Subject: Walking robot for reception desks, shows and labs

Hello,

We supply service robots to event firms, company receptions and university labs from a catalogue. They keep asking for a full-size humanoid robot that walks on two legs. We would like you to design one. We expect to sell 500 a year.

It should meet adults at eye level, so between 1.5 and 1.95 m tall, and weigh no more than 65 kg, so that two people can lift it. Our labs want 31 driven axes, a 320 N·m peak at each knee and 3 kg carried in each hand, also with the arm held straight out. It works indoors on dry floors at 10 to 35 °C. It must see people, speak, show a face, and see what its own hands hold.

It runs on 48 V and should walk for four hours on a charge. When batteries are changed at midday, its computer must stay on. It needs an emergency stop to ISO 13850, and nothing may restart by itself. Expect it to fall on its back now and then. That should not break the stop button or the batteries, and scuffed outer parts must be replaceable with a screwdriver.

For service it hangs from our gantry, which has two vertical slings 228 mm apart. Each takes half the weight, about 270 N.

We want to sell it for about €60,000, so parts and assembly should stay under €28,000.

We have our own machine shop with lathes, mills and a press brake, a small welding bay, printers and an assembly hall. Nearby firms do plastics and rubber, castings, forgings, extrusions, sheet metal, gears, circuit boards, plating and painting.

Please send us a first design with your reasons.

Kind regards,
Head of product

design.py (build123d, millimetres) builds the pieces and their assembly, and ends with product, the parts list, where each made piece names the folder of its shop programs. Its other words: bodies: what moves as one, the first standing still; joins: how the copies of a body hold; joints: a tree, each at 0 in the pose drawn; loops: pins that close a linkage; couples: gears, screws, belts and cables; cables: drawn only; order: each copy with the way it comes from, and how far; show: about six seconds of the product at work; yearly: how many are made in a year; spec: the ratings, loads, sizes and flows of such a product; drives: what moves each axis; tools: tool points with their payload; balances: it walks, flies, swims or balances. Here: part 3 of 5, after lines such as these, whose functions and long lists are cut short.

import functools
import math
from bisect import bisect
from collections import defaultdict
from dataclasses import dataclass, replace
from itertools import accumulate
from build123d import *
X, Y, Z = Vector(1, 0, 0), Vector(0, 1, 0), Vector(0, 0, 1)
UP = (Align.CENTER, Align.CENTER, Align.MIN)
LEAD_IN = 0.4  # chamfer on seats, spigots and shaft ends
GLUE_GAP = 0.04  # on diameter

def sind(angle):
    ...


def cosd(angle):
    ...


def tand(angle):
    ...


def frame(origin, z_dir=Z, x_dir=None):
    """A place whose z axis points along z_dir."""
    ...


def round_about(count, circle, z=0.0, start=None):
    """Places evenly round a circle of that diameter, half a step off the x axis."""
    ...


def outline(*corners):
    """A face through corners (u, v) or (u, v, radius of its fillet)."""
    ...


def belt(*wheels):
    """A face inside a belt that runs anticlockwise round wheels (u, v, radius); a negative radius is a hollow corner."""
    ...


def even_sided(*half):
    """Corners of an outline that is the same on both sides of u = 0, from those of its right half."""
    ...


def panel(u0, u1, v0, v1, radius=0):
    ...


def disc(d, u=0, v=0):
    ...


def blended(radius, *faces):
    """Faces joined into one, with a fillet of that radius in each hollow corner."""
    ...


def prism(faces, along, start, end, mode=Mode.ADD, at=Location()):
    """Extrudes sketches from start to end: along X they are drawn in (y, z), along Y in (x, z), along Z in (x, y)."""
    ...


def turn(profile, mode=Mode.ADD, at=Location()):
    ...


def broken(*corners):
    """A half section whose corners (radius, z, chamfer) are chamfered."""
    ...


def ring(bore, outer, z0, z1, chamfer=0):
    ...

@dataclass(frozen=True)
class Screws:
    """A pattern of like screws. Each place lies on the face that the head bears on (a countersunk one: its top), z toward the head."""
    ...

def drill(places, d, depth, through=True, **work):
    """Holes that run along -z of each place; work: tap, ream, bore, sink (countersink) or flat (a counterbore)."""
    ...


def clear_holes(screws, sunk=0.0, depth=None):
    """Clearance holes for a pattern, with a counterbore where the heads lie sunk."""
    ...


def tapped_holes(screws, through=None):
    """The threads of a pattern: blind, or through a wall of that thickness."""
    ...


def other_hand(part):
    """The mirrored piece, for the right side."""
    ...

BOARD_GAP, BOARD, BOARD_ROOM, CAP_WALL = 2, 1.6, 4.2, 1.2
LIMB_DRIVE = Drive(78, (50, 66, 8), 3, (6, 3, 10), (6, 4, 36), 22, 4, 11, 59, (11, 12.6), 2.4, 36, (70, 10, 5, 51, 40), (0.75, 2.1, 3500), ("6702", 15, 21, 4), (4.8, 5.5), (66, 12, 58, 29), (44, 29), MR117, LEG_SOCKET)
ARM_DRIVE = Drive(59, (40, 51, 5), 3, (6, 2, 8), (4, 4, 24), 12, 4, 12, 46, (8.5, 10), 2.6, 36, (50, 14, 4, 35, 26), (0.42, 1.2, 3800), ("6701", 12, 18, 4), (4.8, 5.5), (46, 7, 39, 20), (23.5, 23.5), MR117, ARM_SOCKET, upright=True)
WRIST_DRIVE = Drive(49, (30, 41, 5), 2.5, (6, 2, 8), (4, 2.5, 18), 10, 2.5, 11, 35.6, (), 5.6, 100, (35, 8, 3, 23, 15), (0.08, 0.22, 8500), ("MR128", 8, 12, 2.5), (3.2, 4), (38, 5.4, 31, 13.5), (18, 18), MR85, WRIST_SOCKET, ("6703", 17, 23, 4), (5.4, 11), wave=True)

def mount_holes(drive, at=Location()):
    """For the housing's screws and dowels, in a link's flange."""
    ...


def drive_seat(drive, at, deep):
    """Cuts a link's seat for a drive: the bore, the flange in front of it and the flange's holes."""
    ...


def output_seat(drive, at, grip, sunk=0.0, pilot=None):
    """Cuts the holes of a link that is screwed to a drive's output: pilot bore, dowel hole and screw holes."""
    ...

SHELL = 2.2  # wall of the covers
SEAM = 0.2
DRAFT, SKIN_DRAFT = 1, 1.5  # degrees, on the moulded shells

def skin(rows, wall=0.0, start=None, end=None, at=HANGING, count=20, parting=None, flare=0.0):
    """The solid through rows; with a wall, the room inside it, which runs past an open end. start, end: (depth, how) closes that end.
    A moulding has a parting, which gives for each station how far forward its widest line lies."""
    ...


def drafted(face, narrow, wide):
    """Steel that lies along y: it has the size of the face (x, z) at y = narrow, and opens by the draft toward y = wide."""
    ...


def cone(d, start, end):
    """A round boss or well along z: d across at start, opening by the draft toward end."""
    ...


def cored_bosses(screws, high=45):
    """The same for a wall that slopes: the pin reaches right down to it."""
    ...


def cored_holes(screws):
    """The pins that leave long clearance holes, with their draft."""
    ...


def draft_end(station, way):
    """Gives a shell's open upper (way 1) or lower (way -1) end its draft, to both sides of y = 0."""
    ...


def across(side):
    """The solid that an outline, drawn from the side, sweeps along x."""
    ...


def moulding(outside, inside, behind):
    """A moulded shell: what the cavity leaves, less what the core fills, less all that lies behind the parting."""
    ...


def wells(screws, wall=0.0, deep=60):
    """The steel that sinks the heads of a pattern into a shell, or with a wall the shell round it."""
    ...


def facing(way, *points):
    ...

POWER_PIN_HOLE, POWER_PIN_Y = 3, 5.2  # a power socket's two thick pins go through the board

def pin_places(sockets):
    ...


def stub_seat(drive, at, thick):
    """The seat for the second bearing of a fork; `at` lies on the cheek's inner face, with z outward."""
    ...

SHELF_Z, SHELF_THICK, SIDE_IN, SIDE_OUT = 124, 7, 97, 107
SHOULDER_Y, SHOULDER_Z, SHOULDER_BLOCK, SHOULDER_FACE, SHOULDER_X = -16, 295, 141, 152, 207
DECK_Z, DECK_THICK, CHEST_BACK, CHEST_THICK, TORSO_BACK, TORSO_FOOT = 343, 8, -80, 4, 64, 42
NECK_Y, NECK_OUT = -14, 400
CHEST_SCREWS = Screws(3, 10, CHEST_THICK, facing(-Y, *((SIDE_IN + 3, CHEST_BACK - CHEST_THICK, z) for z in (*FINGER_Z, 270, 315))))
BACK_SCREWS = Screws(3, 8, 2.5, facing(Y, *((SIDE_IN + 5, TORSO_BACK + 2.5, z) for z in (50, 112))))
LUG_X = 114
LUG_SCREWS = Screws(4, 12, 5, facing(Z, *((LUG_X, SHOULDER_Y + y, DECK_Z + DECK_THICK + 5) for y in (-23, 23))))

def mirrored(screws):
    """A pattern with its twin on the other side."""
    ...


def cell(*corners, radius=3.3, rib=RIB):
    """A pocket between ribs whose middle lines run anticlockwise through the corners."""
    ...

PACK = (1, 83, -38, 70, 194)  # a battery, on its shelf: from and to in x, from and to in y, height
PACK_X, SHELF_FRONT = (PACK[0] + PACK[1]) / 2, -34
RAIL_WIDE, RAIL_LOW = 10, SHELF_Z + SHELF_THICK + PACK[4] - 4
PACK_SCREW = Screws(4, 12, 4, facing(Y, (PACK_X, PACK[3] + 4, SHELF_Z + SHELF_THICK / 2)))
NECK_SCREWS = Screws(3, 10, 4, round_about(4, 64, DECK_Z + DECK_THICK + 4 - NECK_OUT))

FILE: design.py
def make_antenna():
    """It tilts on its foot, and a star knob locks it; its lead leaves through the middle of the foot."""
    pivot = frame((0, 0, 14), X, Z)
    with BuildPart() as antenna:
        prism(panel(-15, 11, -8, 8, 3), Z, 0, 5)
        for x in (-13, 3):
            prism(belt((0, 14, 6), (-7, 4, 0), (7, 4, 0)), X, x, x + 4)
        turn(broken((0, -16), (3, -16, 0.5), (3, -9.5), (4.5, -9.5), (4.5, 3), (3, 3), (3, 9), (5, 9), (5, 17, 1), (0, 17)), at=pivot)
        with Locations(*(pivot * place for place in round_about(5, 12, 10, 0))):
            Cylinder(2.8, 6, align=UP)
    return antenna.part


def make_cable_bush(hole, long):
    """z = 0 is under its flange."""
    r = hole / 2
    with BuildPart() as bush:
        turn(broken((r - 0.8, 0.9, 0.6), (r + 1.2, 0.9, 0.3), (r + 1.2, 0), (r - GLUE_GAP / 2, 0), (r - GLUE_GAP / 2, -long, 0.2), (r - 0.8, -long, 0.4)))
    return bush.part


def make_edging(window, along, start, end):
    """The nylon strip that lines a cable's window."""
    with BuildPart() as strip:
        prism(Face(window.outer_wire().offset_2d(-0.03)), along, start, end)
        prism(Face(window.outer_wire().offset_2d(-0.7)), along, start, end, Mode.SUBTRACT)
    return strip.part


def make_hoist_lug():
    """A clevis on a flange; it takes the shackle of the gantry's sling."""
    at = Pos(LUG_X, SHOULDER_Y, DECK_Z + DECK_THICK)
    with BuildPart() as lug:
        prism(belt((0, -23, 6.5), (0, 0, 13), (0, 23, 6.5), (0, 0, 13)), Z, 0, LUG_SCREWS.grip, at=at)
        prism(outline(*even_sided((14, LUG_SCREWS.grip), (14, 19, 5))), X, -9, 9, at=at)
        prism(panel(-3.2, 3.2, LUG_SCREWS.grip, 25), Y, -20, 20, Mode.SUBTRACT, at)
        drill([at * frame((9, 0, 11), X)], 8, 18)
        clear_holes(LUG_SCREWS)
    return lug.part


def make_battery():
    x0, x1, y0, y1, high = PACK
    low = SHELF_Z + SHELF_THICK
    with BuildPart() as pack:
        prism(panel(x0, x1, low, low + high, 6), Y, y0, y1 + 4)
        prism(panel(PACK_X - 15, PACK_X + 15, SHELF_Z, low + 2, 2), Y, y1, y1 + 4)  # lock tab
        prism(panel(PACK_X - RAIL_WIDE / 2 - 0.3, PACK_X + RAIL_WIDE / 2 + 0.3, RAIL_LOW - 0.4, low + high), Y, y0, y1 + 4, Mode.SUBTRACT)  # guide groove
        prism(panel(PACK_X - 28, PACK_X + 28, low + high - 45, low + high - 20, 8), Y, y1 - 8, y1 + 4, Mode.SUBTRACT)  # grip
        prism(panel(PACK_X - 12, PACK_X + 12, low + 2, low + 12, 2), Y, y0, y0 + 6, Mode.SUBTRACT)  # its socket
        clear_holes(PACK_SCREW)
    return pack.part


# Chest: station, half width and depth of the cover
CHEST = [(16, 98, 28), (76, 108, 28), (143, 114, 33), (205, 121, 33), (260, 123, 33), (342, 119, 33)]
CHEST_FRONT, CHEST_MID, CHEST_FACE = -113, -80, CHEST_BACK - CHEST_THICK
CHEST_WALL, CHEST_CREST, HATCH_PROUD = 3.4, 24, 5.5  # the crest is the round of the cover's upper edge
HEX_HIGH, HEX_TOP, GROOVE, GROOVE_DEEP, CHEST_FULL = 33.4, 299, 5.4, 2, 3.4
SLOT_Z, SLIT = [266 - k * HEX_HIGH / 2 for k in range(6)], (22, 2.4)
SPUR, RIDGE_Z, RIDGE_HALF, RIDGE_HIGH = 16, (32, 76), 18, 1  # grooves under the honeycomb, and the crease down the middle
COVER_SCREWS = Screws(3, 16, 12, facing(-Y, *((x, CHEST_FACE - 12, z) for x, z in ((45, 24), (108, 135), (117, 258), (70, 331)))))
CENTRE_SCREW = Screws(3, 30, 26, facing(-Y, (0, CHEST_FACE - 26, HEX_TOP - 6 * HEX_HIGH)))
HATCH_SCREWS = Screws(3, 30, 26.5, facing(-Y, (27, CHEST_FACE - 26.5, 320)))
POWER_BOARD, CONTROL_BOARD, STAND_OFF = (188, 46, 143), (188, 153, 222), 5  # behind the chest plate, with the computer
POWER_HOLES, CONTROL_HOLES = ([(x, z) for x in (-88, 88) for z in (low + 6, high - 6)] for _, low, high in (POWER_BOARD, CONTROL_BOARD))
POWER_HOLES += [(0, POWER_BOARD[1] + 6), (0, POWER_BOARD[2] - 6)]
POWER_SCREWS, CONTROL_SCREWS = (Screws(3, 10, STAND_OFF + BOARD, facing(Y, *((x, CHEST_BACK + STAND_OFF + BOARD, z) for x, z in holes))) for holes in (POWER_HOLES, CONTROL_HOLES))
POWER_PLUGS = {"battery": (42, 104), "arm": (80, 112), "waist": (80, 76), "legs": (-62, 62), "charger": (62, 62), "brake": (62, 126)}  # (x, z); the first three are on both sides
SIGNAL_PLUGS = {"fan": (44, 138), "controller": (28, 138), "control": (13, 138), "computer": (-16, 138), "neck": (26, 51), "stop": (-28, 51), "panel": (-13, 51)}
POWER_SOCKETS = [
    (piece, Pos(-side * x, z)) for piece, plugs, pairs in (("Power socket", POWER_PLUGS, 3), ("Signal socket", SIGNAL_PLUGS, 1))
    for k, (x, z) in enumerate(plugs.values()) for side in (1, -1)[: 1 + (k < pairs)]
]  # fmt: skip
# The chest plate shuts the cover off behind, so the fans draw fresh air through the cover's slits and blow it into the computer's fins
COMPUTER, FIN_HIGH, FIN_PITCH, COMPUTER_THICK = (55, 244, 332), 14, 4, 20  # half width, lower and upper edge
COMPUTER_SCREWS = Screws(3, 6, 2, facing(Y, *((x, CHEST_BACK + 2, z) for x in (-60, 60) for z in (272, 322))))
FAN_AT, VENT_AT, LEAD_HOLE = (22, 288), (58, 239), (52, 148)
FAN_SCREWS = Screws(3, 14, 10, facing(-Y, *((FAN_AT[0] + d, CHEST_FACE - 10, FAN_AT[1] + d) for d in (-16, 16))))
RESISTOR = (32, 72, 30, 140, 8)  # for braking; the chest plate is its heat sink: from and to in x, from and to in z, thickness
RESISTOR_X = (RESISTOR[0] + RESISTOR[1]) / 2
RESISTOR_SCREWS = Screws(3, 6, 2, facing(-Y, *((RESISTOR_X + x, CHEST_FACE - 2, z) for x in (-14, 14) for z in (RESISTOR[2] + 5, RESISTOR[3] - 5))))
POCKET_FLOOR = 1.2


def make_chest_plate():
    """Carries the cover, the fans and the braking resistor in front, and the boards behind."""
    edge = [(half + 2, z) for z, half, _ in CHEST]
    with BuildPart() as plate:
        prism(outline(*even_sided((edge[0][0], 14, 20), *((x, z, 200) for x, z in edge[2:-1]), (edge[-1][0], 344, 26))), Y, CHEST_FACE, CHEST_BACK)
        pockets = [panel(-80, -8, 32, 134, 8), panel(8, RESISTOR[0] - 2, 32, 134, 8), panel(-80, 80, 160, 238, 8)]
        prism(pockets, Y, CHEST_FACE + POCKET_FLOOR, CHEST_BACK, Mode.SUBTRACT)
        prism([disc(37, s * FAN_AT[0], FAN_AT[1]) for s in (1, -1)], Y, CHEST_FACE, CHEST_BACK, Mode.SUBTRACT)
        drill(facing(Y, *((s * LEAD_HOLE[0], CHEST_BACK, LEAD_HOLE[1]) for s in (1, -1))), 12, CHEST_THICK)
        clear_holes(mirrored(CHEST_SCREWS))
        for screws in (mirrored(COVER_SCREWS), CENTRE_SCREW, mirrored(HATCH_SCREWS), mirrored(FAN_SCREWS), RESISTOR_SCREWS, POWER_SCREWS, CONTROL_SCREWS, COMPUTER_SCREWS):
            tapped_holes(screws, through=CHEST_THICK)
    return plate.part


def make_braking_resistor():
    x0, x1, low, high, thick = RESISTOR
    with BuildPart() as resistor:
        prism(panel(x0, x1, low, high, 2), Y, CHEST_FACE - RESISTOR_SCREWS.grip, CHEST_FACE)
        prism(panel(x0, x1, CHEST_FACE - thick, CHEST_FACE - 1, 1), Z, low + 10, high - 10)
        clear_holes(RESISTOR_SCREWS)
    return resistor.part


def chest_skin(wall=0.0):
    rows = [(z, -half, half, -deep, deep, CHEST_FULL) for z, half, deep in CHEST]
    return skin(rows, wall, start=(16, "flat"), end=(CHEST_CREST, "flat"), at=Plane((0, CHEST_MID, 0), x_dir=Z, z_dir=-Y), count=34)


def chest_draft(wall=0.0):
    """Gives the cover's flat top and bottom their draft."""
    add(drafted(panel(-140, 140, CHEST[0][0] + wall + 0.9, CHEST[-1][0] - wall - 0.9), CHEST_FRONT - 5, CHEST_MID), mode=Mode.INTERSECT)


def chest_y(x, z):
    """How far forward the chest stands at that place."""
    k = bisect([row[0] for row in CHEST], z)
    below, above = CHEST[k - 1 : k + 1]
    _, half, deep = (a + (b - a) * (z - below[0]) / (above[0] - below[0]) for a, b in zip(below, above))
    return CHEST_MID - deep * (1 - min(abs(x) / half, 0.98) ** CHEST_FULL) ** (1 / CHEST_FULL)


def hexagon(x, z, more=0.0):
    r = (HEX_HIGH / 2 + more) / cosd(30)
    return [(x + r * cosd(60 * k), z + r * sind(60 * k)) for k in range(6)]


def chest_tile(x, z):
    """One cell of the honeycomb, with its edges bevelled at 45 degrees."""
    corners = [(u, chest_y(u, v), v) for u, v in hexagon(x, z)]
    level, slope = sum(c[1] for c in corners) / 6, (corners[0][1] - corners[3][1]) / (corners[0][0] - corners[3][0])
    lean = (corners[1][1] - corners[5][1]) / HEX_HIGH
    rims = [Wire.make_polygon([(u, level + slope * (u - x) + lean * (v - z) - high, v) for u, v in hexagon(x, z, -GROOVE / 2 - high)]) for high in (-5, 7)]
    return Solid.make_loft(rims, ruled=True)


def hatch_outline(less=0.0, top=347):
    return outline(*even_sided((37 - less / 2, 311 + less, 5), (51 - less, 326 + less / 2, 8), (51 - less, top - less, 4)))


def spur(x, z, side):
    """A groove that runs out from a cell's lower corner, as if toward one more row."""
    u, v = hexagon(x, z)[5 if side > 0 else 4]
    return belt((u, v, 1), (u + side * SPUR * cosd(60), v - SPUR * sind(60), 0.5))

def chest_cover_mould():
    columns = [(HEX_HIGH * cosd(30) * k, [HEX_TOP - HEX_HIGH * (row + (0 if k % 2 else 0.5)) for row in range(7 if abs(k) == 1 else 6)]) for k in range(-3, 4)]
    cells, ends = [(x, z) for x, heights in columns for z in heights], [(x, heights[-1]) for x, heights in columns]
    with BuildSketch() as honeycomb:
        add([outline(*hexagon(x, z, 1)) for x, z in cells])
        add([spur(*ends[3 + s * k], s * side) for k, side in ((1, -1), (1, 1), (2, 1), (3, 1)) for s in (1, -1)])
    with BuildPart() as grooves:
        prism(list(honeycomb.faces()), Y, CHEST_FRONT - 2, CHEST_FACE - 6)
        add([chest_tile(x, z) for x, z in cells], mode=Mode.SUBTRACT)
        add([drafted(panel(-112, 112, z - 1.5, z + 1.5), CHEST_FACE - 6, CHEST_FRONT - 2) for z in SLOT_Z])
        add(chest_skin(GROOVE_DEEP), mode=Mode.SUBTRACT)
    low, high = RIDGE_Z
    crest = [Wire.make_polygon([(u, chest_y(0, z) + out, z) for u, out in ((-RIDGE_HALF, 0.4), (0, -proud), (RIDGE_HALF, 0.4), (0, 2))]) for z, proud in ((low, RIDGE_HIGH), (high, 0.2))]
    slits = [panel(x - SLIT[0] / 2, x + SLIT[0] / 2, z - SLIT[1] / 2, z + SLIT[1] / 2) for x, _ in columns for z in SLOT_Z]  # the level grooves are open, and let the air in
    vents = [panel(s * VENT_AT[0] - 9, s * VENT_AT[0] + 9, VENT_AT[1] - 2.5, VENT_AT[1] + 2.5, 1.5) for s in (1, -1)]
    with BuildPart() as outside:
        add(chest_skin())
        add(Solid.make_loft(crest, ruled=True))
        chest_draft()
        add(grooves.part, mode=Mode.SUBTRACT)
        add([drafted(opening, CHEST_FACE - 16, CHEST_FRONT - 2) for opening in (*slits, *vents, hatch_outline(3, 338))], mode=Mode.SUBTRACT)
        for screws in (mirrored(COVER_SCREWS), CENTRE_SCREW):
            add([*wells(screws), *cored_holes(screws)], mode=Mode.SUBTRACT)
    with BuildPart() as inside:
        add(chest_skin(CHEST_WALL))
        chest_draft(CHEST_WALL)
        add([*wells(mirrored(COVER_SCREWS), 1.2), *wells(CENTRE_SCREW, 1.2)], mode=Mode.SUBTRACT)
    return outside.part, inside.part, across(panel(CHEST_FACE, 50, -50, 400))


def make_chest_cover():
    return moulding(*chest_cover_mould())


def hatch_form(less=0.0):
    """A raised cap with a bevelled border, which reaches back over the cover's crest."""
    face, bevel = CHEST_FRONT - HATCH_PROUD + less, 3.5
    rims = [Pos(0, y, 0) * Plane.XZ.location * hatch_outline(less + inset).outer_wire() for y, inset in ((face, bevel), (face + bevel, 0.6), (CHEST_FACE, 0))]
    with BuildPart() as form:
        add(Solid.make_loft(rims, ruled=True))
        prism(outline((face - 2, 329 - less / 2), (face + 16, 349 - less / 2), (face - 2, 360)), X, -60, 60, Mode.SUBTRACT)
    return form.part


def chest_hatch_mould():
    screws, front, top = mirrored(HATCH_SCREWS), CHEST_FRONT - SEAM, CHEST[-1][0] + SEAM
    feet = [place * cone(7, -screws.grip, 2) for place in screws.places]
    with BuildPart() as outside:
        add([hatch_form(), *feet])
        add([*wells(screws), *cored_holes(screws)], mode=Mode.SUBTRACT)
    with BuildPart() as inside:
        add(hatch_form(SHELL))
        add([*feet, *(place * cone(9, -2, 10) for place in screws.places)], mode=Mode.SUBTRACT)
    with BuildPart() as behind:
        add(across(outline((front, 250), (0, 250), (0, 400), (CHEST_FACE - 4, 400), (CHEST_FACE - 4, top), (front, top - 0.5, CHEST_CREST - 3))))
        add([*feet, *(place * cone(9, -2, 10) for place in screws.places)], mode=Mode.SUBTRACT)
    return outside.part, inside.part, behind.part


def make_chest_hatch():
    """The raised plate at the collar."""
    return moulding(*chest_hatch_mould())


def make_flat_board(size, holes, d=3.2):
    """Drawn flat: x across, y up, parts on top."""
    wide, low, high = size
    with BuildPart() as board:
        prism(panel(-wide / 2, wide / 2, low, high, 2), Z, 0, BOARD)
        drill([Pos(x, z, BOARD) for x, z in holes], d, BOARD)
    return board.part


def make_power_board():
    with BuildPart() as board:
        add(make_flat_board(POWER_BOARD, POWER_HOLES))
        drill(pin_places(POWER_SOCKETS), POWER_PIN_HOLE, BOARD)
    return board.part


def make_controller():
    with BuildPart() as controller:
        add(make_flat_board(CONTROL_BOARD, CONTROL_HOLES))
        prism(panel(-25, 25, 165, 210, 2), Z, BOARD, 14)  # processor under its heat sink
        prism([panel(x - 7, x + 7, 156, 166) for x in (-70, -50, -32, 50, 70)], Z, BOARD, 9)  # sockets
    return controller.part


def make_computer():
    """It stands on two feet, with its fins toward the chest plate."""
    (half, low, high), root = COMPUTER, CHEST_BACK + FIN_HIGH
    with BuildPart() as computer:
        prism(panel(-half, half, low, high, 4), Y, root, root + COMPUTER_THICK)
        prism([panel(x - 0.5, x + 0.5, low + 2, high - 2) for x in range(-48, 49, FIN_PITCH)], Y, CHEST_BACK + 1, root)
        for s in (1, -1):
            foot = ((half - 2, CHEST_BACK), (half + 10, CHEST_BACK), (half + 10, CHEST_BACK + 2), (half, CHEST_BACK + 2), (half, root), (half - 2, root))
            prism(outline(*((s * x, y) for x, y in foot[::s])), Z, low + 4, high - 4)
        clear_holes(COMPUTER_SCREWS)
    return computer.part


def make_fan():
    with BuildPart() as fan:
        prism(panel(-20, 20, -20, 20, 3), Z, 0, 10)
        turn(ring(22, 38, 0, 10), Mode.SUBTRACT)
        with Locations(*round_about(7, 30, 5)):
            Box(10, 8, 1, rotation=(35, 0, 0))
        drill([Pos(x, y, 10) for x in (-16, 16) for y in (-16, 16)], 3.4, 10)
    return fan.part


CHARGE_X, BACK_DEEP, BACK_WALL = 48, 16, 2.5
PANEL = {  # in the back cover
    piece: frame((x, TORSO_BACK + BACK_DEEP, z), Y, X)
    for piece, x, z in (("Stop button", -45, 96), ("Power switch", -60, 60), ("Start button", -32, 60), ("Charging socket", CHARGE_X, 30))
}


def back_cover_form(less=0.0):
    top, rear = SHELF_Z - 2 - less, TORSO_BACK + BACK_DEEP - less
    with BuildPart() as form:
        prism(outline(*even_sided((SIDE_IN + 2 - 1.6 * less, TORSO_BACK - 1), (80 - less / 2, rear, 8 - less))), Z, 0, 150)
        add(drafted(panel(-120, 120, TORSO_FOOT + less + 0.3, top - 0.3), rear + 1, TORSO_BACK - 1), mode=Mode.INTERSECT)
        add(drafted(panel(CHARGE_X - 16 + less, CHARGE_X + 16 - less, 16 + less, TORSO_FOOT + 8, 4 - less), rear, TORSO_BACK - 1))  # hood round the charging socket
    return form.part


def back_cover_mould():
    rear = TORSO_BACK + BACK_DEEP
    with BuildPart() as outside:
        add(back_cover_form())
        prism(panel(-SIDE_OUT, SIDE_OUT, TORSO_FOOT + 0.6, SHELF_Z - 2.6), Y, TORSO_BACK - 1, TORSO_BACK + BACK_WALL)
        drill(list(PANEL.values()), 16.2, 3)
        prism([panel(x - 2, x + 2, 60, 108, 1.8) for x in range(-12, 70, 9)], Y, rear - 4, rear + 1, Mode.SUBTRACT)  # vents
        clear_holes(mirrored(BACK_SCREWS))
    return outside.part, back_cover_form(BACK_WALL), across(panel(-50, TORSO_BACK, -50, 200))


def make_back_cover():
    return moulding(*back_cover_mould())


def make_panel_part(kind):
    """A button or socket for a 16 mm hole; z = 0 is the panel's face."""
    head = {
        "mushroom": [(9.5, 0), (9.5, 4), (6, 4), (6, 8), (14, 8), (14, 12), (9, 15), (0, 16)],
        "flush": [(9, 0), (9, 1), (8, 2), (6.2, 2), (6.2, 1.2), (0, 1.2)],
        "socket": [(9.5, 0), (9.5, 5), (6, 5), (6, -6), (0, -6)],
    }[kind]
    with BuildPart() as part:
        turn([(0, -20), (8, -20), (8, 0), *head])
    return part.part


def make_panel_nut():
    with BuildPart() as nut:
        with BuildSketch():
            RegularPolygon(9.5, 6, major_radius=False)
            Circle(8, mode=Mode.SUBTRACT)
        extrude(amount=3)
    return nut.part


# ---------------------------------------------------------------- shoulder and upper arm
# The bracket and the upper arm have their origin where the shoulder's axes cross.

SHOULDER_REACH, SHOULDER_ROLL_FACE, BRACKET_R = SHOULDER_X - SHOULDER_FACE, -26.5, 46
UPPER_ARM, FOREARM, WRIST_DROP, HAND_DROP = 278, 186, 52, 44
BRACKET_PITCH_AT = frame((-SHOULDER_REACH, 0, 0), X, -Y)
BRACKET_ROLL_AT = frame((0, SHOULDER_ROLL_FACE, 0), -Y, -X)
BRACKET_VENTS = [(x, y) for x in (-2, 19) for y in (9, 18)]  # above and below, since the bracket suits either arm
ARM_ROLL_AT = frame((0, SHOULDER_ROLL_FACE, 0), -Y, Z)
CUP_LONG, CUP_PAD, CUP_COLLAR, UPPER_CUP_TOP, LOWER_CUP_TOP = 88, 32, 35, -66, -40  # the cups inside the sleeves
CUP_AT = frame((0, 0, -CUP_LONG), -Z, X)
UPPER_CUP, LOWER_CUP = Pos(0, 0, UPPER_CUP_TOP), Pos(0, 0, LOWER_CUP_TOP) * Rot(0, 0, -90)
PAD_LONG, TAB_LONG, TAB_HALF = 18, 36, 22  # the shoulder yoke reaches on down under the sleeve, so that its screws stand in two rows
PAD_SCREWS, FOOT_SCREWS, TAB_SCREWS = (  # their cones leave the joint no play
    Screws(5, length, grip, facing(-Y, *((s * x, -CUP_PAD - grip, z) for s in (-1, 1))), "ISO10642")
    for length, grip, x, z in ((12, 6, 16, -PAD_LONG / 2), (16, 9, 16, -PAD_LONG / 2), (12, 5, 16, PAD_LONG / 2 - TAB_LONG))
)
UPPER_SLEEVE_SCREW, SLEEVE_SCREW = (Screws(3, length, grip, facing(Y, (0, CUP_COLLAR + grip, -13)), "ISO10642") for length, grip in ((25, 18.6), (10, 5.1)))


def make_shoulder_bracket():
    base, rear, r = -SHOULDER_REACH, 34, 40
    with BuildPart() as bracket:
        prism(blended(8.3, belt((0, 0, BRACKET_R), (base + 7, 30, 0), (base + 7, -30, 0)), panel(base + 7, -30, -33, 33)), Y, SHOULDER_ROLL_FACE + 1, rear)
        prism(disc(2 * r), X, base, base + 7)  # its round flange
        prism(panel(-30, 60, -20, -7, 5.3), Z, -60, 60, Mode.SUBTRACT)  # the drive shows through this slot
        prism([belt((x - 5, y, 2.4), (x + 5, y, 2.4)) for x, y in BRACKET_VENTS], Z, -60, 60, Mode.SUBTRACT)
        drive_seat(LIMB_DRIVE, BRACKET_ROLL_AT, rear - SHOULDER_ROLL_FACE + LIMB_DRIVE.front)
        prism(panel(base + 7, -25, -28, 28, 6.3), Y, SHOULDER_ROLL_FACE - LIMB_DRIVE.front, rear, Mode.SUBTRACT)  # room for the screw heads and the cable
        output_seat(LIMB_DRIVE, BRACKET_PITCH_AT, 7)
        ways = [BRACKET_PITCH_AT * p for p in round_about(6, LIMB_DRIVE.output[2], SHOULDER_REACH + BRACKET_R)]
        drill([p for p in ways if p.position.Y > -7], 7.5, 16)  # for the screwdriver; the slot serves the other two
    return bracket.part


YOKE_FRONT, YOKE_RECESS, YOKE_GRIP, YOKE_HALF, YOKE_RIB = -45, 54, 6.5, 37, 2
YOKE_WINDOW = panel(-3.5, 3.5, UPPER_CUP_TOP + 3, UPPER_CUP_TOP + 21, 2.5)


def make_shoulder_yoke():
    foot, hub, low, rim = UPPER_CUP_TOP - 17, SHOULDER_ROLL_FACE - YOKE_GRIP, UPPER_CUP_TOP + 1, SHOULDER_ROLL_FACE - YOKE_FRONT
    sole, legs = -CUP_PAD - FOOT_SCREWS.grip, [(s * (YOKE_HALF - 2), UPPER_CUP_TOP + 2, 2) for s in (-1, 1)]
    with BuildPart() as yoke:
        prism(belt((0, 0, 41), *legs), Y, YOKE_FRONT + 4, SHOULDER_ROLL_FACE)
        prism(belt((0, 0, YOKE_HALF + 0.5), *legs), Y, YOKE_FRONT, YOKE_FRONT + 4)
        for screws, half, end, root in ((FOOT_SCREWS, YOKE_HALF - 5, foot, UPPER_CUP_TOP), (TAB_SCREWS, TAB_HALF, UPPER_CUP_TOP - TAB_LONG + 1, foot)):
            prism(outline(*even_sided((half, end, 3), (half, root, 2.3), (half + 2.5, root), (half + 2.5, root + 1))), Y, -CUP_PAD - screws.grip, -CUP_PAD)
        prism(disc(YOKE_RECESS), Y, YOKE_FRONT, hub, Mode.SUBTRACT)
        fan = [((5, -28.5), (11, low), (YOKE_HALF - 5, low), (15, -25)), ((15, -25), (YOKE_HALF - 1, low + 7), (YOKE_HALF - 1, -11), (27, -11))]
        ribs = [((-5, -28.5), (-11, low), (11, low), (5, -28.5)), *([(s * x, z) for x, z in corners][::s] for corners in fan for s in (1, -1))]
        prism([cell(*corners, radius=2.3, rib=YOKE_RIB) for corners in ribs], Y, YOKE_FRONT, hub, Mode.SUBTRACT)
        prism([belt((x, foot + 5, 2.3), (x, UPPER_CUP_TOP - 5, 2.3)) for x in (-27, -4, 4, 27)], Y, sole, sole + 4, Mode.SUBTRACT)  # grooves in the foot
        prism(YOKE_WINDOW, Y, YOKE_FRONT, 0, Mode.SUBTRACT)  # the cable dives in here
        output_seat(LIMB_DRIVE, ARM_ROLL_AT, YOKE_GRIP)
        drill([ARM_ROLL_AT * Rot(0, 0, a) * Pos(32.5, 0, rim) for a in (-70, 0, 70)], 3, 5, through=False)
        for angle in (-35, 35):  # shallow pockets in the rim, between those holes
            prism(belt((32, -8, 2.2), (32, 8, 2.2)), Z, -2, 0, Mode.SUBTRACT, ARM_ROLL_AT * Rot(0, 0, angle) * Pos(0, 0, rim))
        for screws in (FOOT_SCREWS, TAB_SCREWS):
            clear_holes(screws.moved(UPPER_CUP))
    return yoke.part


def make_arm_cup(upper=False):
    """Holds the twist drive of a forearm or an upper arm; z = 0 is its top, and its pad faces -y."""
    low = -TAB_LONG if upper else -PAD_LONG
    with BuildPart() as cup:
        prism(belt((0, 0, CUP_COLLAR), (-20, 3 - CUP_PAD, 3), (20, 3 - CUP_PAD, 3)), Z, low, 0)
        prism(panel(-40, 40, -40, -CUP_PAD), Z, low, 0, Mode.SUBTRACT)
        prism(disc(ARM_DRIVE.d + 5), Z, 1 - CUP_LONG, low)
        drive_seat(ARM_DRIVE, CUP_AT, CUP_LONG + ARM_DRIVE.front)
        for screws in (FOOT_SCREWS, TAB_SCREWS) if upper else (PAD_SCREWS,):
            tapped_holes(screws, through=9)
        tapped_holes(UPPER_SLEEVE_SCREW if upper else SLEEVE_SCREW, through=CUP_COLLAR - ARM_DRIVE.d / 2 + 1)
    return cup.part


UPPER_ROWS = [(40, -48, 48, -54.2, 45, 2.3), (105, -46.8, 46.8, -53, 43.8, 2.3), (CUP_LONG - UPPER_CUP_TOP - 0.5, -44, 44, -51, 42, 2.3)]


def sleeve_form(rows, step_at, cup_at, collar_end):
    """Outside and inside of a sleeve, which is drawn off its core downward. A fine step runs round it, and two ribs bear on the cup beside the screw."""
    bottom = -rows[-1][0] - cup_at.position.Z - 2

    def rib_end(x, z):
        thick, edge = 0.7 - z * tand(0.55), CUP_COLLAR + (z - collar_end) * tand(0.6)
        return cup_at * Pos(0, 0, z) * panel(x - thick, x + thick, edge, 70).outer_wire()

    with BuildPart() as outside:
        add(skin(rows, count=9))
        add(Solid.make_box(200, 200, 50, Plane((-100, -100, -step_at - 50))) - skin(rows, 0.4, count=9), mode=Mode.SUBTRACT)
    with BuildPart() as inside:
        add(skin(rows, SHELL, count=9))
        add([Solid.make_loft([rib_end(x, z) for z in (-7, bottom)], ruled=True) for x in (-4.4, 4.4)], mode=Mode.SUBTRACT)
    return outside.part, inside.part


def upper_sleeve_mould():
    outside, hollow = sleeve_form(UPPER_ROWS, 143, UPPER_CUP, -TAB_LONG)
    with BuildPart() as inside:
        add(hollow)
        turn(ring(ARM_DRIVE.d + 5.6, 120, -UPPER_ROWS[-1][0] - 2, SHELL - UPPER_ROWS[-1][0]), Mode.SUBTRACT)  # this lip centres it on the cup
    with BuildPart() as above:
        add(across(outline((-150, UPPER_CUP_TOP - 18), (-25.5, UPPER_CUP_TOP - 18, 3), (-23.5, 0), (-150, 0))))  # open round the yoke's foot
        prism(outline((-150, -74), (-60, -74), (10, -64), (36, -42), (150, -42), (150, 50), (-150, 50)), Y, -150, 150)
    return outside, inside.part, above.part


def make_upper_sleeve(right=False):
    with BuildPart() as sleeve:
        add(moulding(*upper_sleeve_mould()))
        clear_holes(UPPER_SLEEVE_SCREW.moved(UPPER_CUP), depth=4)
        drill([Rot(0, 0, -14) * frame((50, 0, UPPER_CUP_TOP + 4), X)], 4, 6)  # in the tab beside the yoke
    return other_hand(sleeve.part) if right else sleeve.part


# ---------------------------------------------------------------- elbow and forearm
# Both have their origin on the elbow axis. The drive's output faces the body.

ELBOW_FACE, ELBOW_R, ELBOW_TOP = -32, 32, UPPER_ARM + UPPER_CUP_TOP - CUP_LONG
ELBOW_YAW_AT = frame((0, 0, ELBOW_TOP), -Z, X)
ELBOW_AT = frame((ELBOW_FACE, 0, 0), -X, Z)
ELBOW_SPLIT, ELBOW_RAKE_TOP, ELBOW_HALF = 5, 50, 31.4  # the shells part on the axis, and this far behind it from that height up
ELBOW_MOUNT = Screws(3, 10, 3, facing(Y, *((x, 25, 72) for x in (-20, 20))))
ELBOW_PAIRS = Screws(2.9, 13, 3 + SEAM, facing(Y, *((x, ELBOW_SPLIT + 3 + SEAM / 2, 86) for x in (-30.5, 30.5))), "TAPPING")
ELBOW_ROWS = [
    (0.5 - ELBOW_TOP, -44, 44, -51, 42, 2.3), (-98, -43.5, 43.5, -49.5, 41, 2.5), (-72, -41, 41, -45, 39, 2.9), (-54, -36.5, 36.5, -42, 37, 3.3), (-36, -31, 31, -38.5, 35, 4), (-8, -30.2, 30.2, -32.8, 30, 5),
]  # fmt: skip
BUMPER = (27.6, 25, 1.5, 2)  # width, length, thickness, corner radius
BUMPER_Y, ELBOW_VENT_X = -29, 20
SCOOP = [(-53, 125), (-1, 57, 14), (-11, 30)]  # (y, z): the forearm folds into it


def make_elbow_bracket(right=False):
    under = ELBOW_TOP - 7
    side = belt((0, 0, ELBOW_R), (32, 28, -10), (22, ELBOW_TOP, 0), (-22, ELBOW_TOP, 0), (-22, under, 0), (-16, under - 20, -20), (-2.2, 38.4, -6.3))
    with BuildPart() as bracket:
        prism(side, X, -24.5, 24.5)
        prism(panel(-16, 16, ELBOW_R + 1, under, 3.3), Y, -40, 40, Mode.SUBTRACT)
        prism(disc(2 * ELBOW_R - 0.6), X, ELBOW_FACE + 1, 27)
        drive_seat(ARM_DRIVE, ELBOW_AT, 27 - ELBOW_FACE + ARM_DRIVE.front)
        prism(panel(-13.5, 13.5, -13.5, 13.5, 8.3), Z, -40, 40, Mode.SUBTRACT)  # for the screwdriver
        prism(belt((-1, 20, 3.3), (-1, 40, 3.3)), X, 17, 30, Mode.SUBTRACT)  # way for the bus plug
        output_seat(ARM_DRIVE, ELBOW_YAW_AT, 7)
        tapped_holes(ELBOW_MOUNT)
    return other_hand(bracket.part) if right else bracket.part


def bumper_place():
    (y0, z0), (y1, z1, _) = SCOOP[:2]
    return frame((0, BUMPER_Y, z0 + (z1 - z0) * (BUMPER_Y - y0) / (y1 - y0)), (0, z1 - z0, y0 - y1), X)


def elbow_parting(station):
    return -ELBOW_SPLIT * min(-station / ELBOW_RAKE_TOP, 1)


def elbow_shell_mould(front):
    way, vent = -1 if front else 1, bumper_place().position.Z
    form, scoop = functools.partial(skin, ELBOW_ROWS, count=14, parting=elbow_parting), outline(*SCOOP, (SCOOP[-1][0], -50), (-70, -50), (-70, SCOOP[0][1]))
    with BuildPart() as drum:
        prism(disc(2 * (ELBOW_R + 0.3 + SHELL)), X, -ELBOW_HALF, ELBOW_HALF)
        add(drafted(panel(0.7 - ELBOW_HALF, ELBOW_HALF - 0.7, -40, 40), way * 38, -way * 10), mode=Mode.INTERSECT)
    with BuildPart() as outside:
        add(form())
        draft_end(ELBOW_ROWS[0][0], 1)
        add(across(scoop), mode=Mode.SUBTRACT)
        add(drum.part)
        if front:
            add([drafted(panel(x - 0.9, x + 0.9, vent - 8, vent + 4, 0.8), -15, -45) for x in (-ELBOW_VENT_X, ELBOW_VENT_X)], mode=Mode.SUBTRACT)  # vent slits
        else:
            for screws in (ELBOW_MOUNT, ELBOW_PAIRS):
                add(wells(screws), mode=Mode.SUBTRACT)
                clear_holes(screws)
    with BuildPart() as inside:
        add(form(SHELL))
        add(across(Face(scoop.outer_wire().offset_2d(SHELL))), mode=Mode.SUBTRACT)
        add(cored_bosses(ELBOW_PAIRS) if front else [*wells(ELBOW_MOUNT, 1.5), *wells(ELBOW_PAIRS, 1.5)], mode=Mode.SUBTRACT)
        prism(disc(2 * ELBOW_R + 0.6), X, -45, 45)
    gap = way * SEAM / 2
    return outside.part, inside.part, across(outline((gap, -100), (gap, 0), (ELBOW_SPLIT + gap, ELBOW_RAKE_TOP), (ELBOW_SPLIT + gap, 200), (-way * 150, 200), (-way * 150, -100)))


def make_elbow_shell(front):
    return moulding(*elbow_shell_mould(front))


def make_elbow_bumper():
    wide, long, thick, corner = BUMPER
    with BuildPart() as pad:
        with BuildSketch():
            RectangleRounded(wide, long, corner)
        extrude(amount=thick)
    return pad.part


FUSE_SIZE, FUSE_AT = (5, 9, 8), Pos(0, 17, ARM_DRIVE.end) * Rot(180, 0, 0)  # the wrist's fuse, on the cap of the forearm's drive
FOREARM_PLATE = 6
FOREARM_WINDOW = panel(-3, 3, LOWER_CUP_TOP - 1, LOWER_CUP_TOP + 13, 2.5)


def make_wrist_fuse():
    deep, wide, high = FUSE_SIZE
    with BuildPart() as fuse:
        prism(panel(-wide / 2, wide / 2, -deep / 2, deep / 2, 1), Z, 0, high)
    return fuse.part


def make_forearm_plate():
    foot = LOWER_CUP_TOP - 17
    with BuildPart() as plate:
        prism(belt((0, 0, 30), (-19, foot + 4, 4), (19, foot + 4, 4)), X, ELBOW_FACE - FOREARM_PLATE, ELBOW_FACE)
        prism(FOREARM_WINDOW, X, -50, 0, Mode.SUBTRACT)  # for the cable
        output_seat(ARM_DRIVE, ELBOW_AT, 3, FOREARM_PLATE - 3)
        clear_holes(PAD_SCREWS.moved(LOWER_CUP))
    return plate.part


FOREARM_ROWS = [(30, -40.5, 40.5, -39.5, 39.5, 2.3), (58, -39.9, 39.9, -38.9, 38.9, 2.3), (95, -37.2, 37.2, -37, 37, 2.15), (127.5, -35.4, 35.4, -35.4, 35.4, 2)]


def forearm_sleeve_mould():
    with BuildPart() as above:
        add(across(outline(*even_sided((16, -36), (38, -46), (150, -46), (150, 50)))))
        prism(outline(*even_sided((25, LOWER_CUP_TOP - 19, 5), (28, 0))), X, -150, -20)  # open round the plate
    return *sleeve_form(FOREARM_ROWS, 117, LOWER_CUP, -PAD_LONG), above.part


def make_forearm_sleeve():
    with BuildPart() as sleeve:
        add(moulding(*forearm_sleeve_mould()))
        clear_holes(SLEEVE_SCREW.moved(LOWER_CUP), depth=4)
        drill([place * Rot(0, 90, 0) for start in (60, 120) for place in round_about(2, 84, -52, start)], 4, 6)  # under the elbow, on both sides since the sleeve suits either arm
    return sleeve.part


# ---------------------------------------------------------------- wrist and hand
# The wrist fork has its origin on the wrist pitch axis, as has the carrier; the hand on the wrist yaw axis.

WRIST_FACE, WRIST_CHEEK, WRIST_R, FORK_R, FORK_EYE = 24.75, 6, 26.5, 35, 17
FORK_TOP = FOREARM + LOWER_CUP_TOP - CUP_LONG
FORK_BASE = FORK_TOP - 22
FORK_ROLL_AT = frame((0, 0, FORK_TOP), -Z, X)
WRIST_PITCH_AT = frame((-WRIST_FACE, 0, 0), -X, -Z)
WRIST_YAW_AT = frame((0, -WRIST_FACE, -WRIST_DROP), -Y, Z)
HAND_YAW_AT = frame((0, -WRIST_FACE, 0), -Y, Z)
WRIST_CHEEK_SCREWS = Screws(3, 10, 3, facing(X, *((WRIST_FACE + 3, y, FORK_BASE + 7) for y in (-9, 9))))
WRIST_WINDOW = belt((0, 19, 3.3), (0, FORK_BASE - 7, 6))
HAND_BASE = -30
HAND_CHEEK_SCREWS = Screws(3, 10, 3, facing(Y, *((x, WRIST_FACE + 3, HAND_BASE - 6) for x in (-8, 8))))
HAND_SCREWS = Screws(4, 14, 6, facing(X, *((11, y, -HAND_DROP + 6) for y in (-11, 9))))  # from the side, so that a hand comes off with the wrist closed
HAND_TONGUE = 11  # the bar inside the hand reaches this far up into the fork
HAND_CORE, HAND_KEYS = (5, -17.5, 17.5, 52), (24, 41)  # the bar inside the hand: half thickness, from and to in y, length; its cross holes


def wrist_fork_form():
    """The fork with its loose cheek: a cup that flows down into two round-ended cheeks."""
    prism(disc(2 * FORK_R), Z, -FORK_EYE, FORK_TOP)
    prism(belt((0, 0, FORK_EYE), (FORK_R - 29, FORK_TOP, 30), (29 - FORK_R, FORK_TOP, 30)), X, -WRIST_FACE - WRIST_CHEEK, WRIST_FACE + WRIST_CHEEK, Mode.INTERSECT)


def make_wrist_fork():
    with BuildPart() as fork:
        wrist_fork_form()
        prism(outline((-WRIST_FACE, -30), (50, -30), (50, 70), (WRIST_FACE, 70), (WRIST_FACE, FORK_BASE), (-WRIST_FACE, FORK_BASE, 6.5)), Y, -40, 40, Mode.SUBTRACT)
        for s in (1, -1):  # the cup's underside is scooped out over the barrel
            prism(outline((s * 17, FORK_BASE), (s * 40, FORK_BASE), (s * 40, FORK_TOP - 4), (s * 24, FORK_BASE + 11, 14)), X, 6.5 - WRIST_FACE, WRIST_FACE, Mode.SUBTRACT)
        output_seat(ARM_DRIVE, FORK_ROLL_AT, 7, FORK_TOP - FORK_BASE - 7)
        output_seat(WRIST_DRIVE, WRIST_PITCH_AT, 3.5, WRIST_CHEEK - 3.5)
        tapped_holes(WRIST_CHEEK_SCREWS)
    return fork.part


def make_wrist_cheek():
    with BuildPart() as cheek:
        wrist_fork_form()
        prism(panel(-50, WRIST_FACE, -40, 40), Z, -30, 70, Mode.SUBTRACT)
        prism(panel(0, 50, -FORK_R + 12, FORK_R - 12), Z, -30, 70, Mode.INTERSECT)
        stub_seat(WRIST_DRIVE, frame((WRIST_FACE, 0, 0), X), WRIST_CHEEK)
        prism(WRIST_WINDOW, X, 0, 50, Mode.SUBTRACT)  # for the cable
        clear_holes(WRIST_CHEEK_SCREWS, WRIST_CHEEK - 3)
    return cheek.part


def make_wrist_carrier(right=False):
    """Two crossed barrels: the wrist pitch drive lies in the upper, the wrist yaw drive in the lower."""
    half, waist = WRIST_FACE - 1, -WRIST_DROP / 2
    neck, foot = waist + 1, -WRIST_DROP - WRIST_R - 1
    side = belt((0, 0, WRIST_R), (0.5 - half, neck + 4.3, -4.3), (-half, neck, 0), (-half, foot, 0), (half, foot, 0), (half, neck, 0), (half - 0.5, neck + 4.3, -4.3))
    with BuildPart() as carrier:
        prism(side, X, -30, 30)
        prism(Pos(0, -WRIST_DROP) * Rot(0, 0, 180) * side, Y, -30, 30, Mode.INTERSECT)
        for at in (WRIST_PITCH_AT, WRIST_YAW_AT):
            drive_seat(WRIST_DRIVE, at, half + WRIST_FACE + WRIST_DRIVE.front)
        for along, way in ((X, 1), (Y, -1)):  # the cable's way from one cap to the other
            mouth = ((-6.3, 10), (-6.3, -2.4, 2.3), (30, -2.4), (30, 2.4), (6.3, 2.4), (6.3, 10))
            prism(outline(*((u, waist + way * v, *r) for u, v, *r in mouth)), along, 15, 30, Mode.SUBTRACT)
    return other_hand(carrier.part) if right else carrier.part


def hand_fork_side():
    return belt((0, 0, 25), (-29, -30, -14), (-19, -HAND_DROP, 0), (19, -HAND_DROP, 0), (29, -30, -14))


def make_hand_fork():
    front = -WRIST_FACE - WRIST_CHEEK - 2
    with BuildPart() as fork:
        prism(hand_fork_side(), Y, front, WRIST_FACE)
        prism(outline((front, 30), (front, -22, 20), (-25, -HAND_DROP), (WRIST_FACE, -HAND_DROP), (WRIST_FACE, HAND_BASE), (-WRIST_FACE, HAND_BASE, 3.3), (-WRIST_FACE, 30)), X, -30, 30, Mode.INTERSECT)
        for s in (1, -1):  # the neck is rounded to the hand's wrist
            prism(outline((s * 3, front - 0.5), (s * 19.2, front + 9, 16), (s * 19.2, WRIST_FACE - 9, 9), (s * 14, WRIST_FACE + 0.5), (s * 30, WRIST_FACE + 0.5), (s * 30, front - 0.5)), Z, -HAND_DROP, -24, Mode.SUBTRACT)
        prism(disc(32), Y, front, -WRIST_FACE - 3.5, Mode.SUBTRACT)
        output_seat(WRIST_DRIVE, HAND_YAW_AT, 3.5)
        tapped_holes(HAND_CHEEK_SCREWS)
        prism(panel(-HAND_CORE[0] - 0.1, HAND_CORE[0], -21, 21, 3), Z, -HAND_DROP, HAND_TONGUE + 0.2 - HAND_DROP, Mode.SUBTRACT)  # slot for the hand's bar
        clear_holes(HAND_SCREWS, 9)
    return fork.part


def make_hand_cheek():
    with BuildPart() as cheek:
        prism(belt((0, 0, 20), (-11, 2.5 - HAND_DROP, 2), (11, 2.5 - HAND_DROP, 2)), Y, WRIST_FACE, WRIST_FACE + WRIST_CHEEK)
        stub_seat(WRIST_DRIVE, frame((0, WRIST_FACE, 0), Y), WRIST_CHEEK)
        clear_holes(HAND_CHEEK_SCREWS, WRIST_CHEEK - 3)
    return cheek.part


# The hand is a rigid one, palm toward the body: its fingers have no joints
# It is integral-skin foam, moulded round an aluminium bar
PALM_ROWS = [(HAND_DROP, -19, 19, -31, 25, (2.5, 3.4)), (56, -17.5, 17.5, -28, 26, (2.5, 3)), (85, -19, 20, -35, 37, 2.8), (112, -15, 19, -38, 38, 3.2), (128, -10, 15, -37, 37, 3.6)]
FINGERS = [(-27, 70), (-9, 78), (9, 73), (27, 60)]  # place across the palm, length
FINGER_PATH = [(-8, 3, 9), (12, 3, 10), (42, 1, 10), (72, -9, 9.5), (104, -27, 8.5)]  # per cent of the length: offset, half thickness
THUMB_AT = Plane((-1, -8, -62), x_dir=(-47, -54, -81), z_dir=(54, -47, 0))
THUMB_ROWS = [(0, -12, 12, -12, 12, 2), (22, -17, 22, -15, 15, 2), (44, -15, 27, -13, 13, 2), (58, -13, 17, -12, 12, 2), (74, -10, 11, -11, 11, 2.2), (104, -9, 9, -9, 9, 2.2)]  # its web runs down to the palm


def finger_rows(place, length):
    knuckles, wide = PALM_ROWS[-1][0], 8.2
    return [(knuckles + share * length / 100, x * length / 78 - half, x * length / 78 + half, -place - wide, wide - place, 2.8) for share, x, half in FINGER_PATH]


def hand_core_blank(mode=Mode.ADD):
    half, front, back, long = HAND_CORE
    prism(panel(front, back, -HAND_DROP - long, HAND_TONGUE - HAND_DROP), X, -half, half, mode)


def make_hand_core():
    """The foam runs through its two cross holes, and is keyed there."""
    with BuildPart() as core:
        hand_core_blank()
        drill(facing(X, *((HAND_CORE[0], 0, -HAND_DROP - z) for z in HAND_KEYS)), 10, 2 * HAND_CORE[0])
        tapped_holes(HAND_SCREWS, through=2 * HAND_CORE[0])
    return core.part


@functools.cache
def hand_form():
    with BuildPart() as hand:
        add(skin(PALM_ROWS, count=9))
        add([skin(finger_rows(*finger), end=(7, "dome"), count=16) for finger in FINGERS])
        add(skin(THUMB_ROWS, end=(8, "dome"), at=THUMB_AT, count=18))
    return hand.part


def make_hand(right=False):
    with BuildPart() as hand:
        add(hand_form())
        hand_core_blank(Mode.SUBTRACT)
        prism([disc(10, 0, -HAND_DROP - z) for z in HAND_KEYS], X, -HAND_CORE[0], HAND_CORE[0])
    return mirror(hand.part, Plane.YZ) if right else hand.part


# ---------------------------------------------------------------- neck and head
# The neck has its origin on the yaw output; the head on the pitch axis.

NECK_LONG, NECK_FLANGE, HEAD_Y, HEAD_Z, HEAD_FACE = 61, 11, -4, 109, 22
NECK_CUP_R, NECK_CUP_FOOT = 27.5, DECK_Z + DECK_THICK - NECK_OUT
NECK_STEP, NECK_BAND = 1, 22  # the cup's upper band stands out
COLUMN_R, COLUMN_FLARE, SLOT_TURN = 21, 7, 22.5  # the slots of column and cup lie in pairs, on four sides that are turned by this angle
COLUMN_AT = frame((0, 0, 0), Z, Y)
COLUMN_SCREWS = Screws(3, 10, 3.5, round_about(4, 33, NECK_LONG + 3.5))
NECK_PITCH_AT = frame((HEAD_FACE, HEAD_Y, HEAD_Z), X, Z)
HEAD_PITCH_AT = frame((HEAD_FACE, 0, 0), X, Y)
CROWN_Z, CROWN_THICK, TEMPLE_IN, TEMPLE_OUT = 92, 4, 45, 51
VISOR_R, VISOR_Y, VISOR_LOW, VISOR_TOP = 63, -37, 5, 89
CROWN_SCREWS = Screws(3, 10, CROWN_THICK, facing(Z, *((x, y, CROWN_Z + CROWN_THICK) for x in (-8, 8) for y in (2, 18))))
TEMPLE_SCREWS = Screws(3, 10, CROWN_THICK, facing(Z, *((48, y, CROWN_Z + CROWN_THICK) for y in (-34, 30))))
VISOR_WALL, VISOR_FLOOR, CHIN_HALF, CAMERA_TILT = 4, 2.5, 33, 20
VISOR_SCREWS = Screws(3, 16, VISOR_R - TEMPLE_OUT, facing(X, *((VISOR_R, -43.5, z) for z in (16, 78))), "ISO10642")
EAR_SCREWS = Screws(3, 10, 5, facing(X, *((TEMPLE_OUT + 5, 32, z) for z in (10, 80))))
CAMERA_AT = Pos(0, -62, -11) * Rot(CAMERA_TILT, 0, 0)  # the middle of its back; it looks down at the hands
CAMERA_SCREWS = Screws(3, 8, VISOR_FLOOR, facing(Y, *((x, VISOR_FLOOR, 0) for x in (-22, 22)))).moved(CAMERA_AT)
STAND_SCREWS = Screws(3, 8, 4, facing(Z, *((x, -40, CROWN_Z + CROWN_THICK + 4) for x in (-36, 36))))
SENSOR_SCREWS = Screws(3, 8, 3, facing(-Z, *((x, -40, 110) for x in (-15, 15))))
FACE_SCREWS = Screws(3, 10, 5 + BOARD, facing(Z, *((x, 30, CROWN_Z + CROWN_THICK + 5 + BOARD) for x in (-32, 32))))

def neck_cup_profile(waist=NECK_CUP_R):
    band, lip, foot, bore = NECK_CUP_R + NECK_STEP, WRIST_DRIVE.bearing[1] / 2 - WRIST_DRIVE.land, NECK_CUP_FOOT, WRIST_DRIVE.d / 2
    step = [(band, -NECK_BAND), (waist, -NECK_BAND)] * (waist < band)
    return broken((lip, -1), (band, -1, 0.5), *step, (waist, foot + 4), (36, foot + 4, 0.4), (36, foot, 0.4), (bore, foot, LEAD_IN), (bore, WRIST_DRIVE.front), (lip, WRIST_DRIVE.front))


def slot_pairs(slots, inner, outer):
    for place in round_about(4, 0, 0, SLOT_TURN):
        prism(slots, X, inner, outer, Mode.SUBTRACT, place)


def make_neck_cup():
    with BuildPart() as cup:
        turn(neck_cup_profile())
        mount_holes(WRIST_DRIVE)
        clear_holes(NECK_SCREWS)
        slot_pairs([belt((s * 7, -10, 1.7), (s * 14, -10, 1.7)) for s in (1, -1)], 17, 30)  # vents
    return cup.part


def column_profile(waist=COLUMN_R):
    bore, head = WRIST_DRIVE.pilot / 2, COLUMN_R + COLUMN_FLARE
    shaft = [(waist, NECK_FLANGE), (waist, NECK_LONG - 2 - COLUMN_FLARE), (head, NECK_LONG - 2)] if waist < head else [(head, NECK_FLANGE)]
    return broken((bore, 0, LEAD_IN), (33, 0, 0.6), (33, NECK_FLANGE, 0.6), *shaft, (head, NECK_LONG, 0.4), (bore, NECK_LONG))


def make_neck_column():
    with BuildPart() as column:
        turn(column_profile())
        prism(disc(24), Z, 5, NECK_LONG, Mode.SUBTRACT)
        clear_holes(WRIST_DRIVE.output_screws(5).moved(COLUMN_AT))
        drill([COLUMN_AT * WRIST_DRIVE.carrier_pins(0)[0] * Rot(180, 0, 0)], WRIST_DRIVE.pin, 5, ream=True)
        tapped_holes(COLUMN_SCREWS)
        slot_pairs([belt((y, z - 2, 2.7), (y, z + 2, 2.7)) for y in (-7.5, 7.5) for z in (18, 31, 44)], 5, 25)
        drill([p * Rot(180, 0, 0) for p in round_about(12, 55)], 5, NECK_FLANGE)
        drill([p * Rot(0, 90, 0) for p in round_about(12, 66, NECK_FLANGE - 4)], 3, 5.5)  # round the flange's rim
    return column.part


def make_neck_bracket():
    top, r, front, back = NECK_LONG + 7, COLUMN_R + COLUMN_FLARE, HEAD_Y - 17, HEAD_Y + 17
    with BuildPart() as gusset:
        prism(outline((-16, top - 1), (HEAD_FACE + 1, top - 1), (HEAD_FACE + 1, top + 18), (HEAD_FACE, top + 18), (HEAD_FACE, top + 12, 6.3), (-10, top, 20), (-16, top)), Y, front, HEAD_Y)
        prism(outline((-20, front), (HEAD_FACE + 1, front), (HEAD_FACE + 1, HEAD_Y), (HEAD_FACE, HEAD_Y), (HEAD_FACE, front + 4, 6.3), (-20, front + 4)), Z, NECK_LONG, HEAD_Z, Mode.INTERSECT)
    with BuildPart() as bracket:
        prism(belt((0, 0, r), (HEAD_FACE + 6, front, 2), (HEAD_FACE + 6, back, 2)), Z, NECK_LONG, top)
        prism(belt((HEAD_Y, HEAD_Z, 15), (front, top + 18, 0), (front, top, 0), (back, top, 0), (back, top + 18, 0)), X, HEAD_FACE, HEAD_FACE + 8)
        add(gusset.part)
        prism(disc(20), Z, NECK_LONG, top, Mode.SUBTRACT)
        clear_holes(COLUMN_SCREWS, 3.5)
        output_seat(WRIST_DRIVE, NECK_PITCH_AT, 3.5, 4.5)
    return bracket.part


def make_head_frame():
    with BuildPart() as head:
        prism(disc(2 * WRIST_R - 0.4), X, -14, HEAD_FACE - 1)
        prism(belt((0, 0, WRIST_R), (21, CROWN_Z - 2, 2), (-1, CROWN_Z - 2, 2)), X, -14, 14)
        prism(belt((4, 38, 11), (10, CROWN_Z - 20, 7)), X, -20, 20, Mode.SUBTRACT)
        drive_seat(WRIST_DRIVE, HEAD_PITCH_AT, 14 + HEAD_FACE + WRIST_DRIVE.front)
        tapped_holes(CROWN_SCREWS)
    return head.part


def make_crown_plate():
    with BuildPart() as plate:
        prism(outline(*even_sided((30, -74, 10), (TEMPLE_OUT, -45, 10), (TEMPLE_OUT, 38, 4))), Z, CROWN_Z, CROWN_Z + CROWN_THICK)
        prism([panel(-26, 26, -64, -8, 6), *(panel(s * 28 - 12, s * 28 + 12, -2, 22, 6) for s in (1, -1))], Z, CROWN_Z, CROWN_Z + CROWN_THICK, Mode.SUBTRACT)
        clear_holes(CROWN_SCREWS)
        clear_holes(mirrored(TEMPLE_SCREWS))
        tapped_holes(STAND_SCREWS, through=CROWN_THICK)
        tapped_holes(FACE_SCREWS, through=CROWN_THICK)
    return plate.part


def make_temple_plate(right=False):
    """Two stepped pads stand on it, between visor and speaker."""
    with BuildPart() as plate:
        prism(outline((-48, 6, 4), (-26, -12, 5), (2, -12, 4), (8, -4, 5), (40, -4, 4), (40, CROWN_Z), (-48, CROWN_Z)), X, TEMPLE_IN, TEMPLE_OUT)
        prism([outline((-32, 22, 4), (22, 28, 4), (22, 56, 4), (-32, 56, 4)), panel(12, 24, 62, 86, 3.3)], X, TEMPLE_IN, TEMPLE_OUT, Mode.SUBTRACT)
        upper = outline((-30, 70, 2), (-16, 70, 3.3), (-16, 58, 2), (8, 58, 2), (8, CROWN_Z), (-30, CROWN_Z))
        lower = outline((-30, 2, 3), (-22, -9, 3), (2, -9, 2), (2, 20, 2), (-12, 20, 2), (-12, 12, 3.3), (-30, 12, 2))
        prism([upper, lower], X, TEMPLE_OUT, TEMPLE_OUT + 4)
        prism([panel(-8, 8, 66, CROWN_Z, 2), panel(-9, 2, -6, 14, 2)], X, TEMPLE_OUT + 4, TEMPLE_OUT + 8)
        prism(panel(-24, -14, 76, 87, 3.3), X, TEMPLE_IN, TEMPLE_OUT + 4, Mode.SUBTRACT)
        drill(facing(X, (TEMPLE_OUT + 8, 0, 74), (TEMPLE_OUT + 8, 0, 85), (TEMPLE_OUT + 8, -3.5, 4)), 5, TEMPLE_OUT + 8 - TEMPLE_IN)
        tapped_holes(TEMPLE_SCREWS)
        for screws in (VISOR_SCREWS, EAR_SCREWS):
            tapped_holes(screws, through=TEMPLE_OUT - TEMPLE_IN)
    return other_hand(plate.part) if right else plate.part


def display_face(play=0.0):
    return panel(-52 - play, 52 + play, VISOR_LOW + 4 - play, VISOR_TOP - 4 + play)


def make_display():
    with BuildPart() as glass:
        turn(ring(2 * VISOR_R - 4, 2 * VISOR_R, 0, 100), at=Pos(0, VISOR_Y, 0))
        prism(display_face(), Y, -120, VISOR_Y, Mode.INTERSECT)
    return glass.part


def chin_side():
    """From the side: the camera's seat, and the block under it."""
    top, low = ((CAMERA_AT * Pos(0, 0, z)).position for z in (20, -15.2))
    return outline((top.Y, top.Z), (low.Y, low.Z), (-73, -33, 2.6), (-70, -47, 2.6), (-30, -47.8), (-30, top.Z))


def visor_form(wall=0.0, floor=0.0):
    with BuildPart() as chin:
        add(across(Face(chin_side().outer_wire().offset_2d(-floor)) if floor else chin_side()))
        add(drafted(panel(floor - CHIN_HALF, CHIN_HALF - floor, -60, VISOR_LOW + (-0.2 if floor else 1.5)), -76, -40), mode=Mode.INTERSECT)
    with BuildPart() as form:
        prism(disc(2 * (VISOR_R - wall), 0, VISOR_Y), Z, 0, 100)
        add(drafted(panel(-70, 70, VISOR_LOW + floor + 0.6, VISOR_TOP - floor - 0.6), VISOR_Y - VISOR_R - 1, VISOR_Y + 5), mode=Mode.INTERSECT)
        add(chin.part)
    return form.part


def visor_mould():
    with BuildPart() as bed:
        add(drafted(display_face(0.15), VISOR_Y - 30, -110))
        add(drafted(panel(-56, 56, VISOR_LOW + 4.1, VISOR_TOP - 4.1), VISOR_Y - 33, -80))  # blunts the bed's side lips
        prism(disc(2 * VISOR_R - 4.1, 0, VISOR_Y), Z, 0, 100, Mode.SUBTRACT)
    with BuildPart() as outside:
        add(visor_form())
        add(bed.part, mode=Mode.SUBTRACT)
        add(drafted(panel(-10, 10, 40, 46), -90, -100), mode=Mode.SUBTRACT)  # for the panel's flat cable
        add([drafted(panel(x - 5, x + 5, -42.5, -38, 1.2), -66, -76) for x in (-21, 21)], mode=Mode.SUBTRACT)  # two ports in the chin
    with BuildPart() as ribs:  # two beside each screw bear on the temple plate
        for z in (place.position.Z + s * 3.6 for place in VISOR_SCREWS.places for s in (1, -1)):
            prism(outline((1, -0.7), (1, 0.7), (-37, 1.3), (-37, -1.3)), X, 0, 20, at=Pos(TEMPLE_OUT + 0.25, VISOR_Y - 1, z) * Rot(0, 0, -DRAFT))
        mirror(about=Plane.YZ)
    with BuildPart() as inside:
        add(visor_form(VISOR_WALL, VISOR_FLOOR))
        add(ribs.part, mode=Mode.SUBTRACT)
    with BuildPart() as behind:
        add(across(outline((VISOR_Y - 1, 150), (VISOR_Y - 1, 0), (-52, 0), (-52, -26), (-57, -48), (-57, -100), (50, -100), (50, 150))))
        add([drafted(panel(-TEMPLE_OUT - 0.2, TEMPLE_OUT + 0.2, *ends), -52, VISOR_Y) for ends in ((-1, VISOR_LOW + 4), (VISOR_TOP - 4, 150))])  # the temple plates pass its floor and roof
    return outside.part, inside.part, behind.part


def make_visor():
    with BuildPart() as visor:
        add(moulding(*visor_mould()))
        clear_holes(mirrored(VISOR_SCREWS), depth=6)
        clear_holes(CAMERA_SCREWS)
    return visor.part


def make_camera():
    with BuildPart() as camera:
        prism(panel(-43, 43, -14.5, 14.5, 7), Y, -20, 0, at=CAMERA_AT)
        for x in (-31, 31):
            turn([(0, 6), (4.5, 6), (4.5, 8), (7, 8), (8.5, 0), (0, 0)], at=CAMERA_AT * frame((x, -20, 0), -Y))
        tapped_holes(CAMERA_SCREWS)
    return camera.part
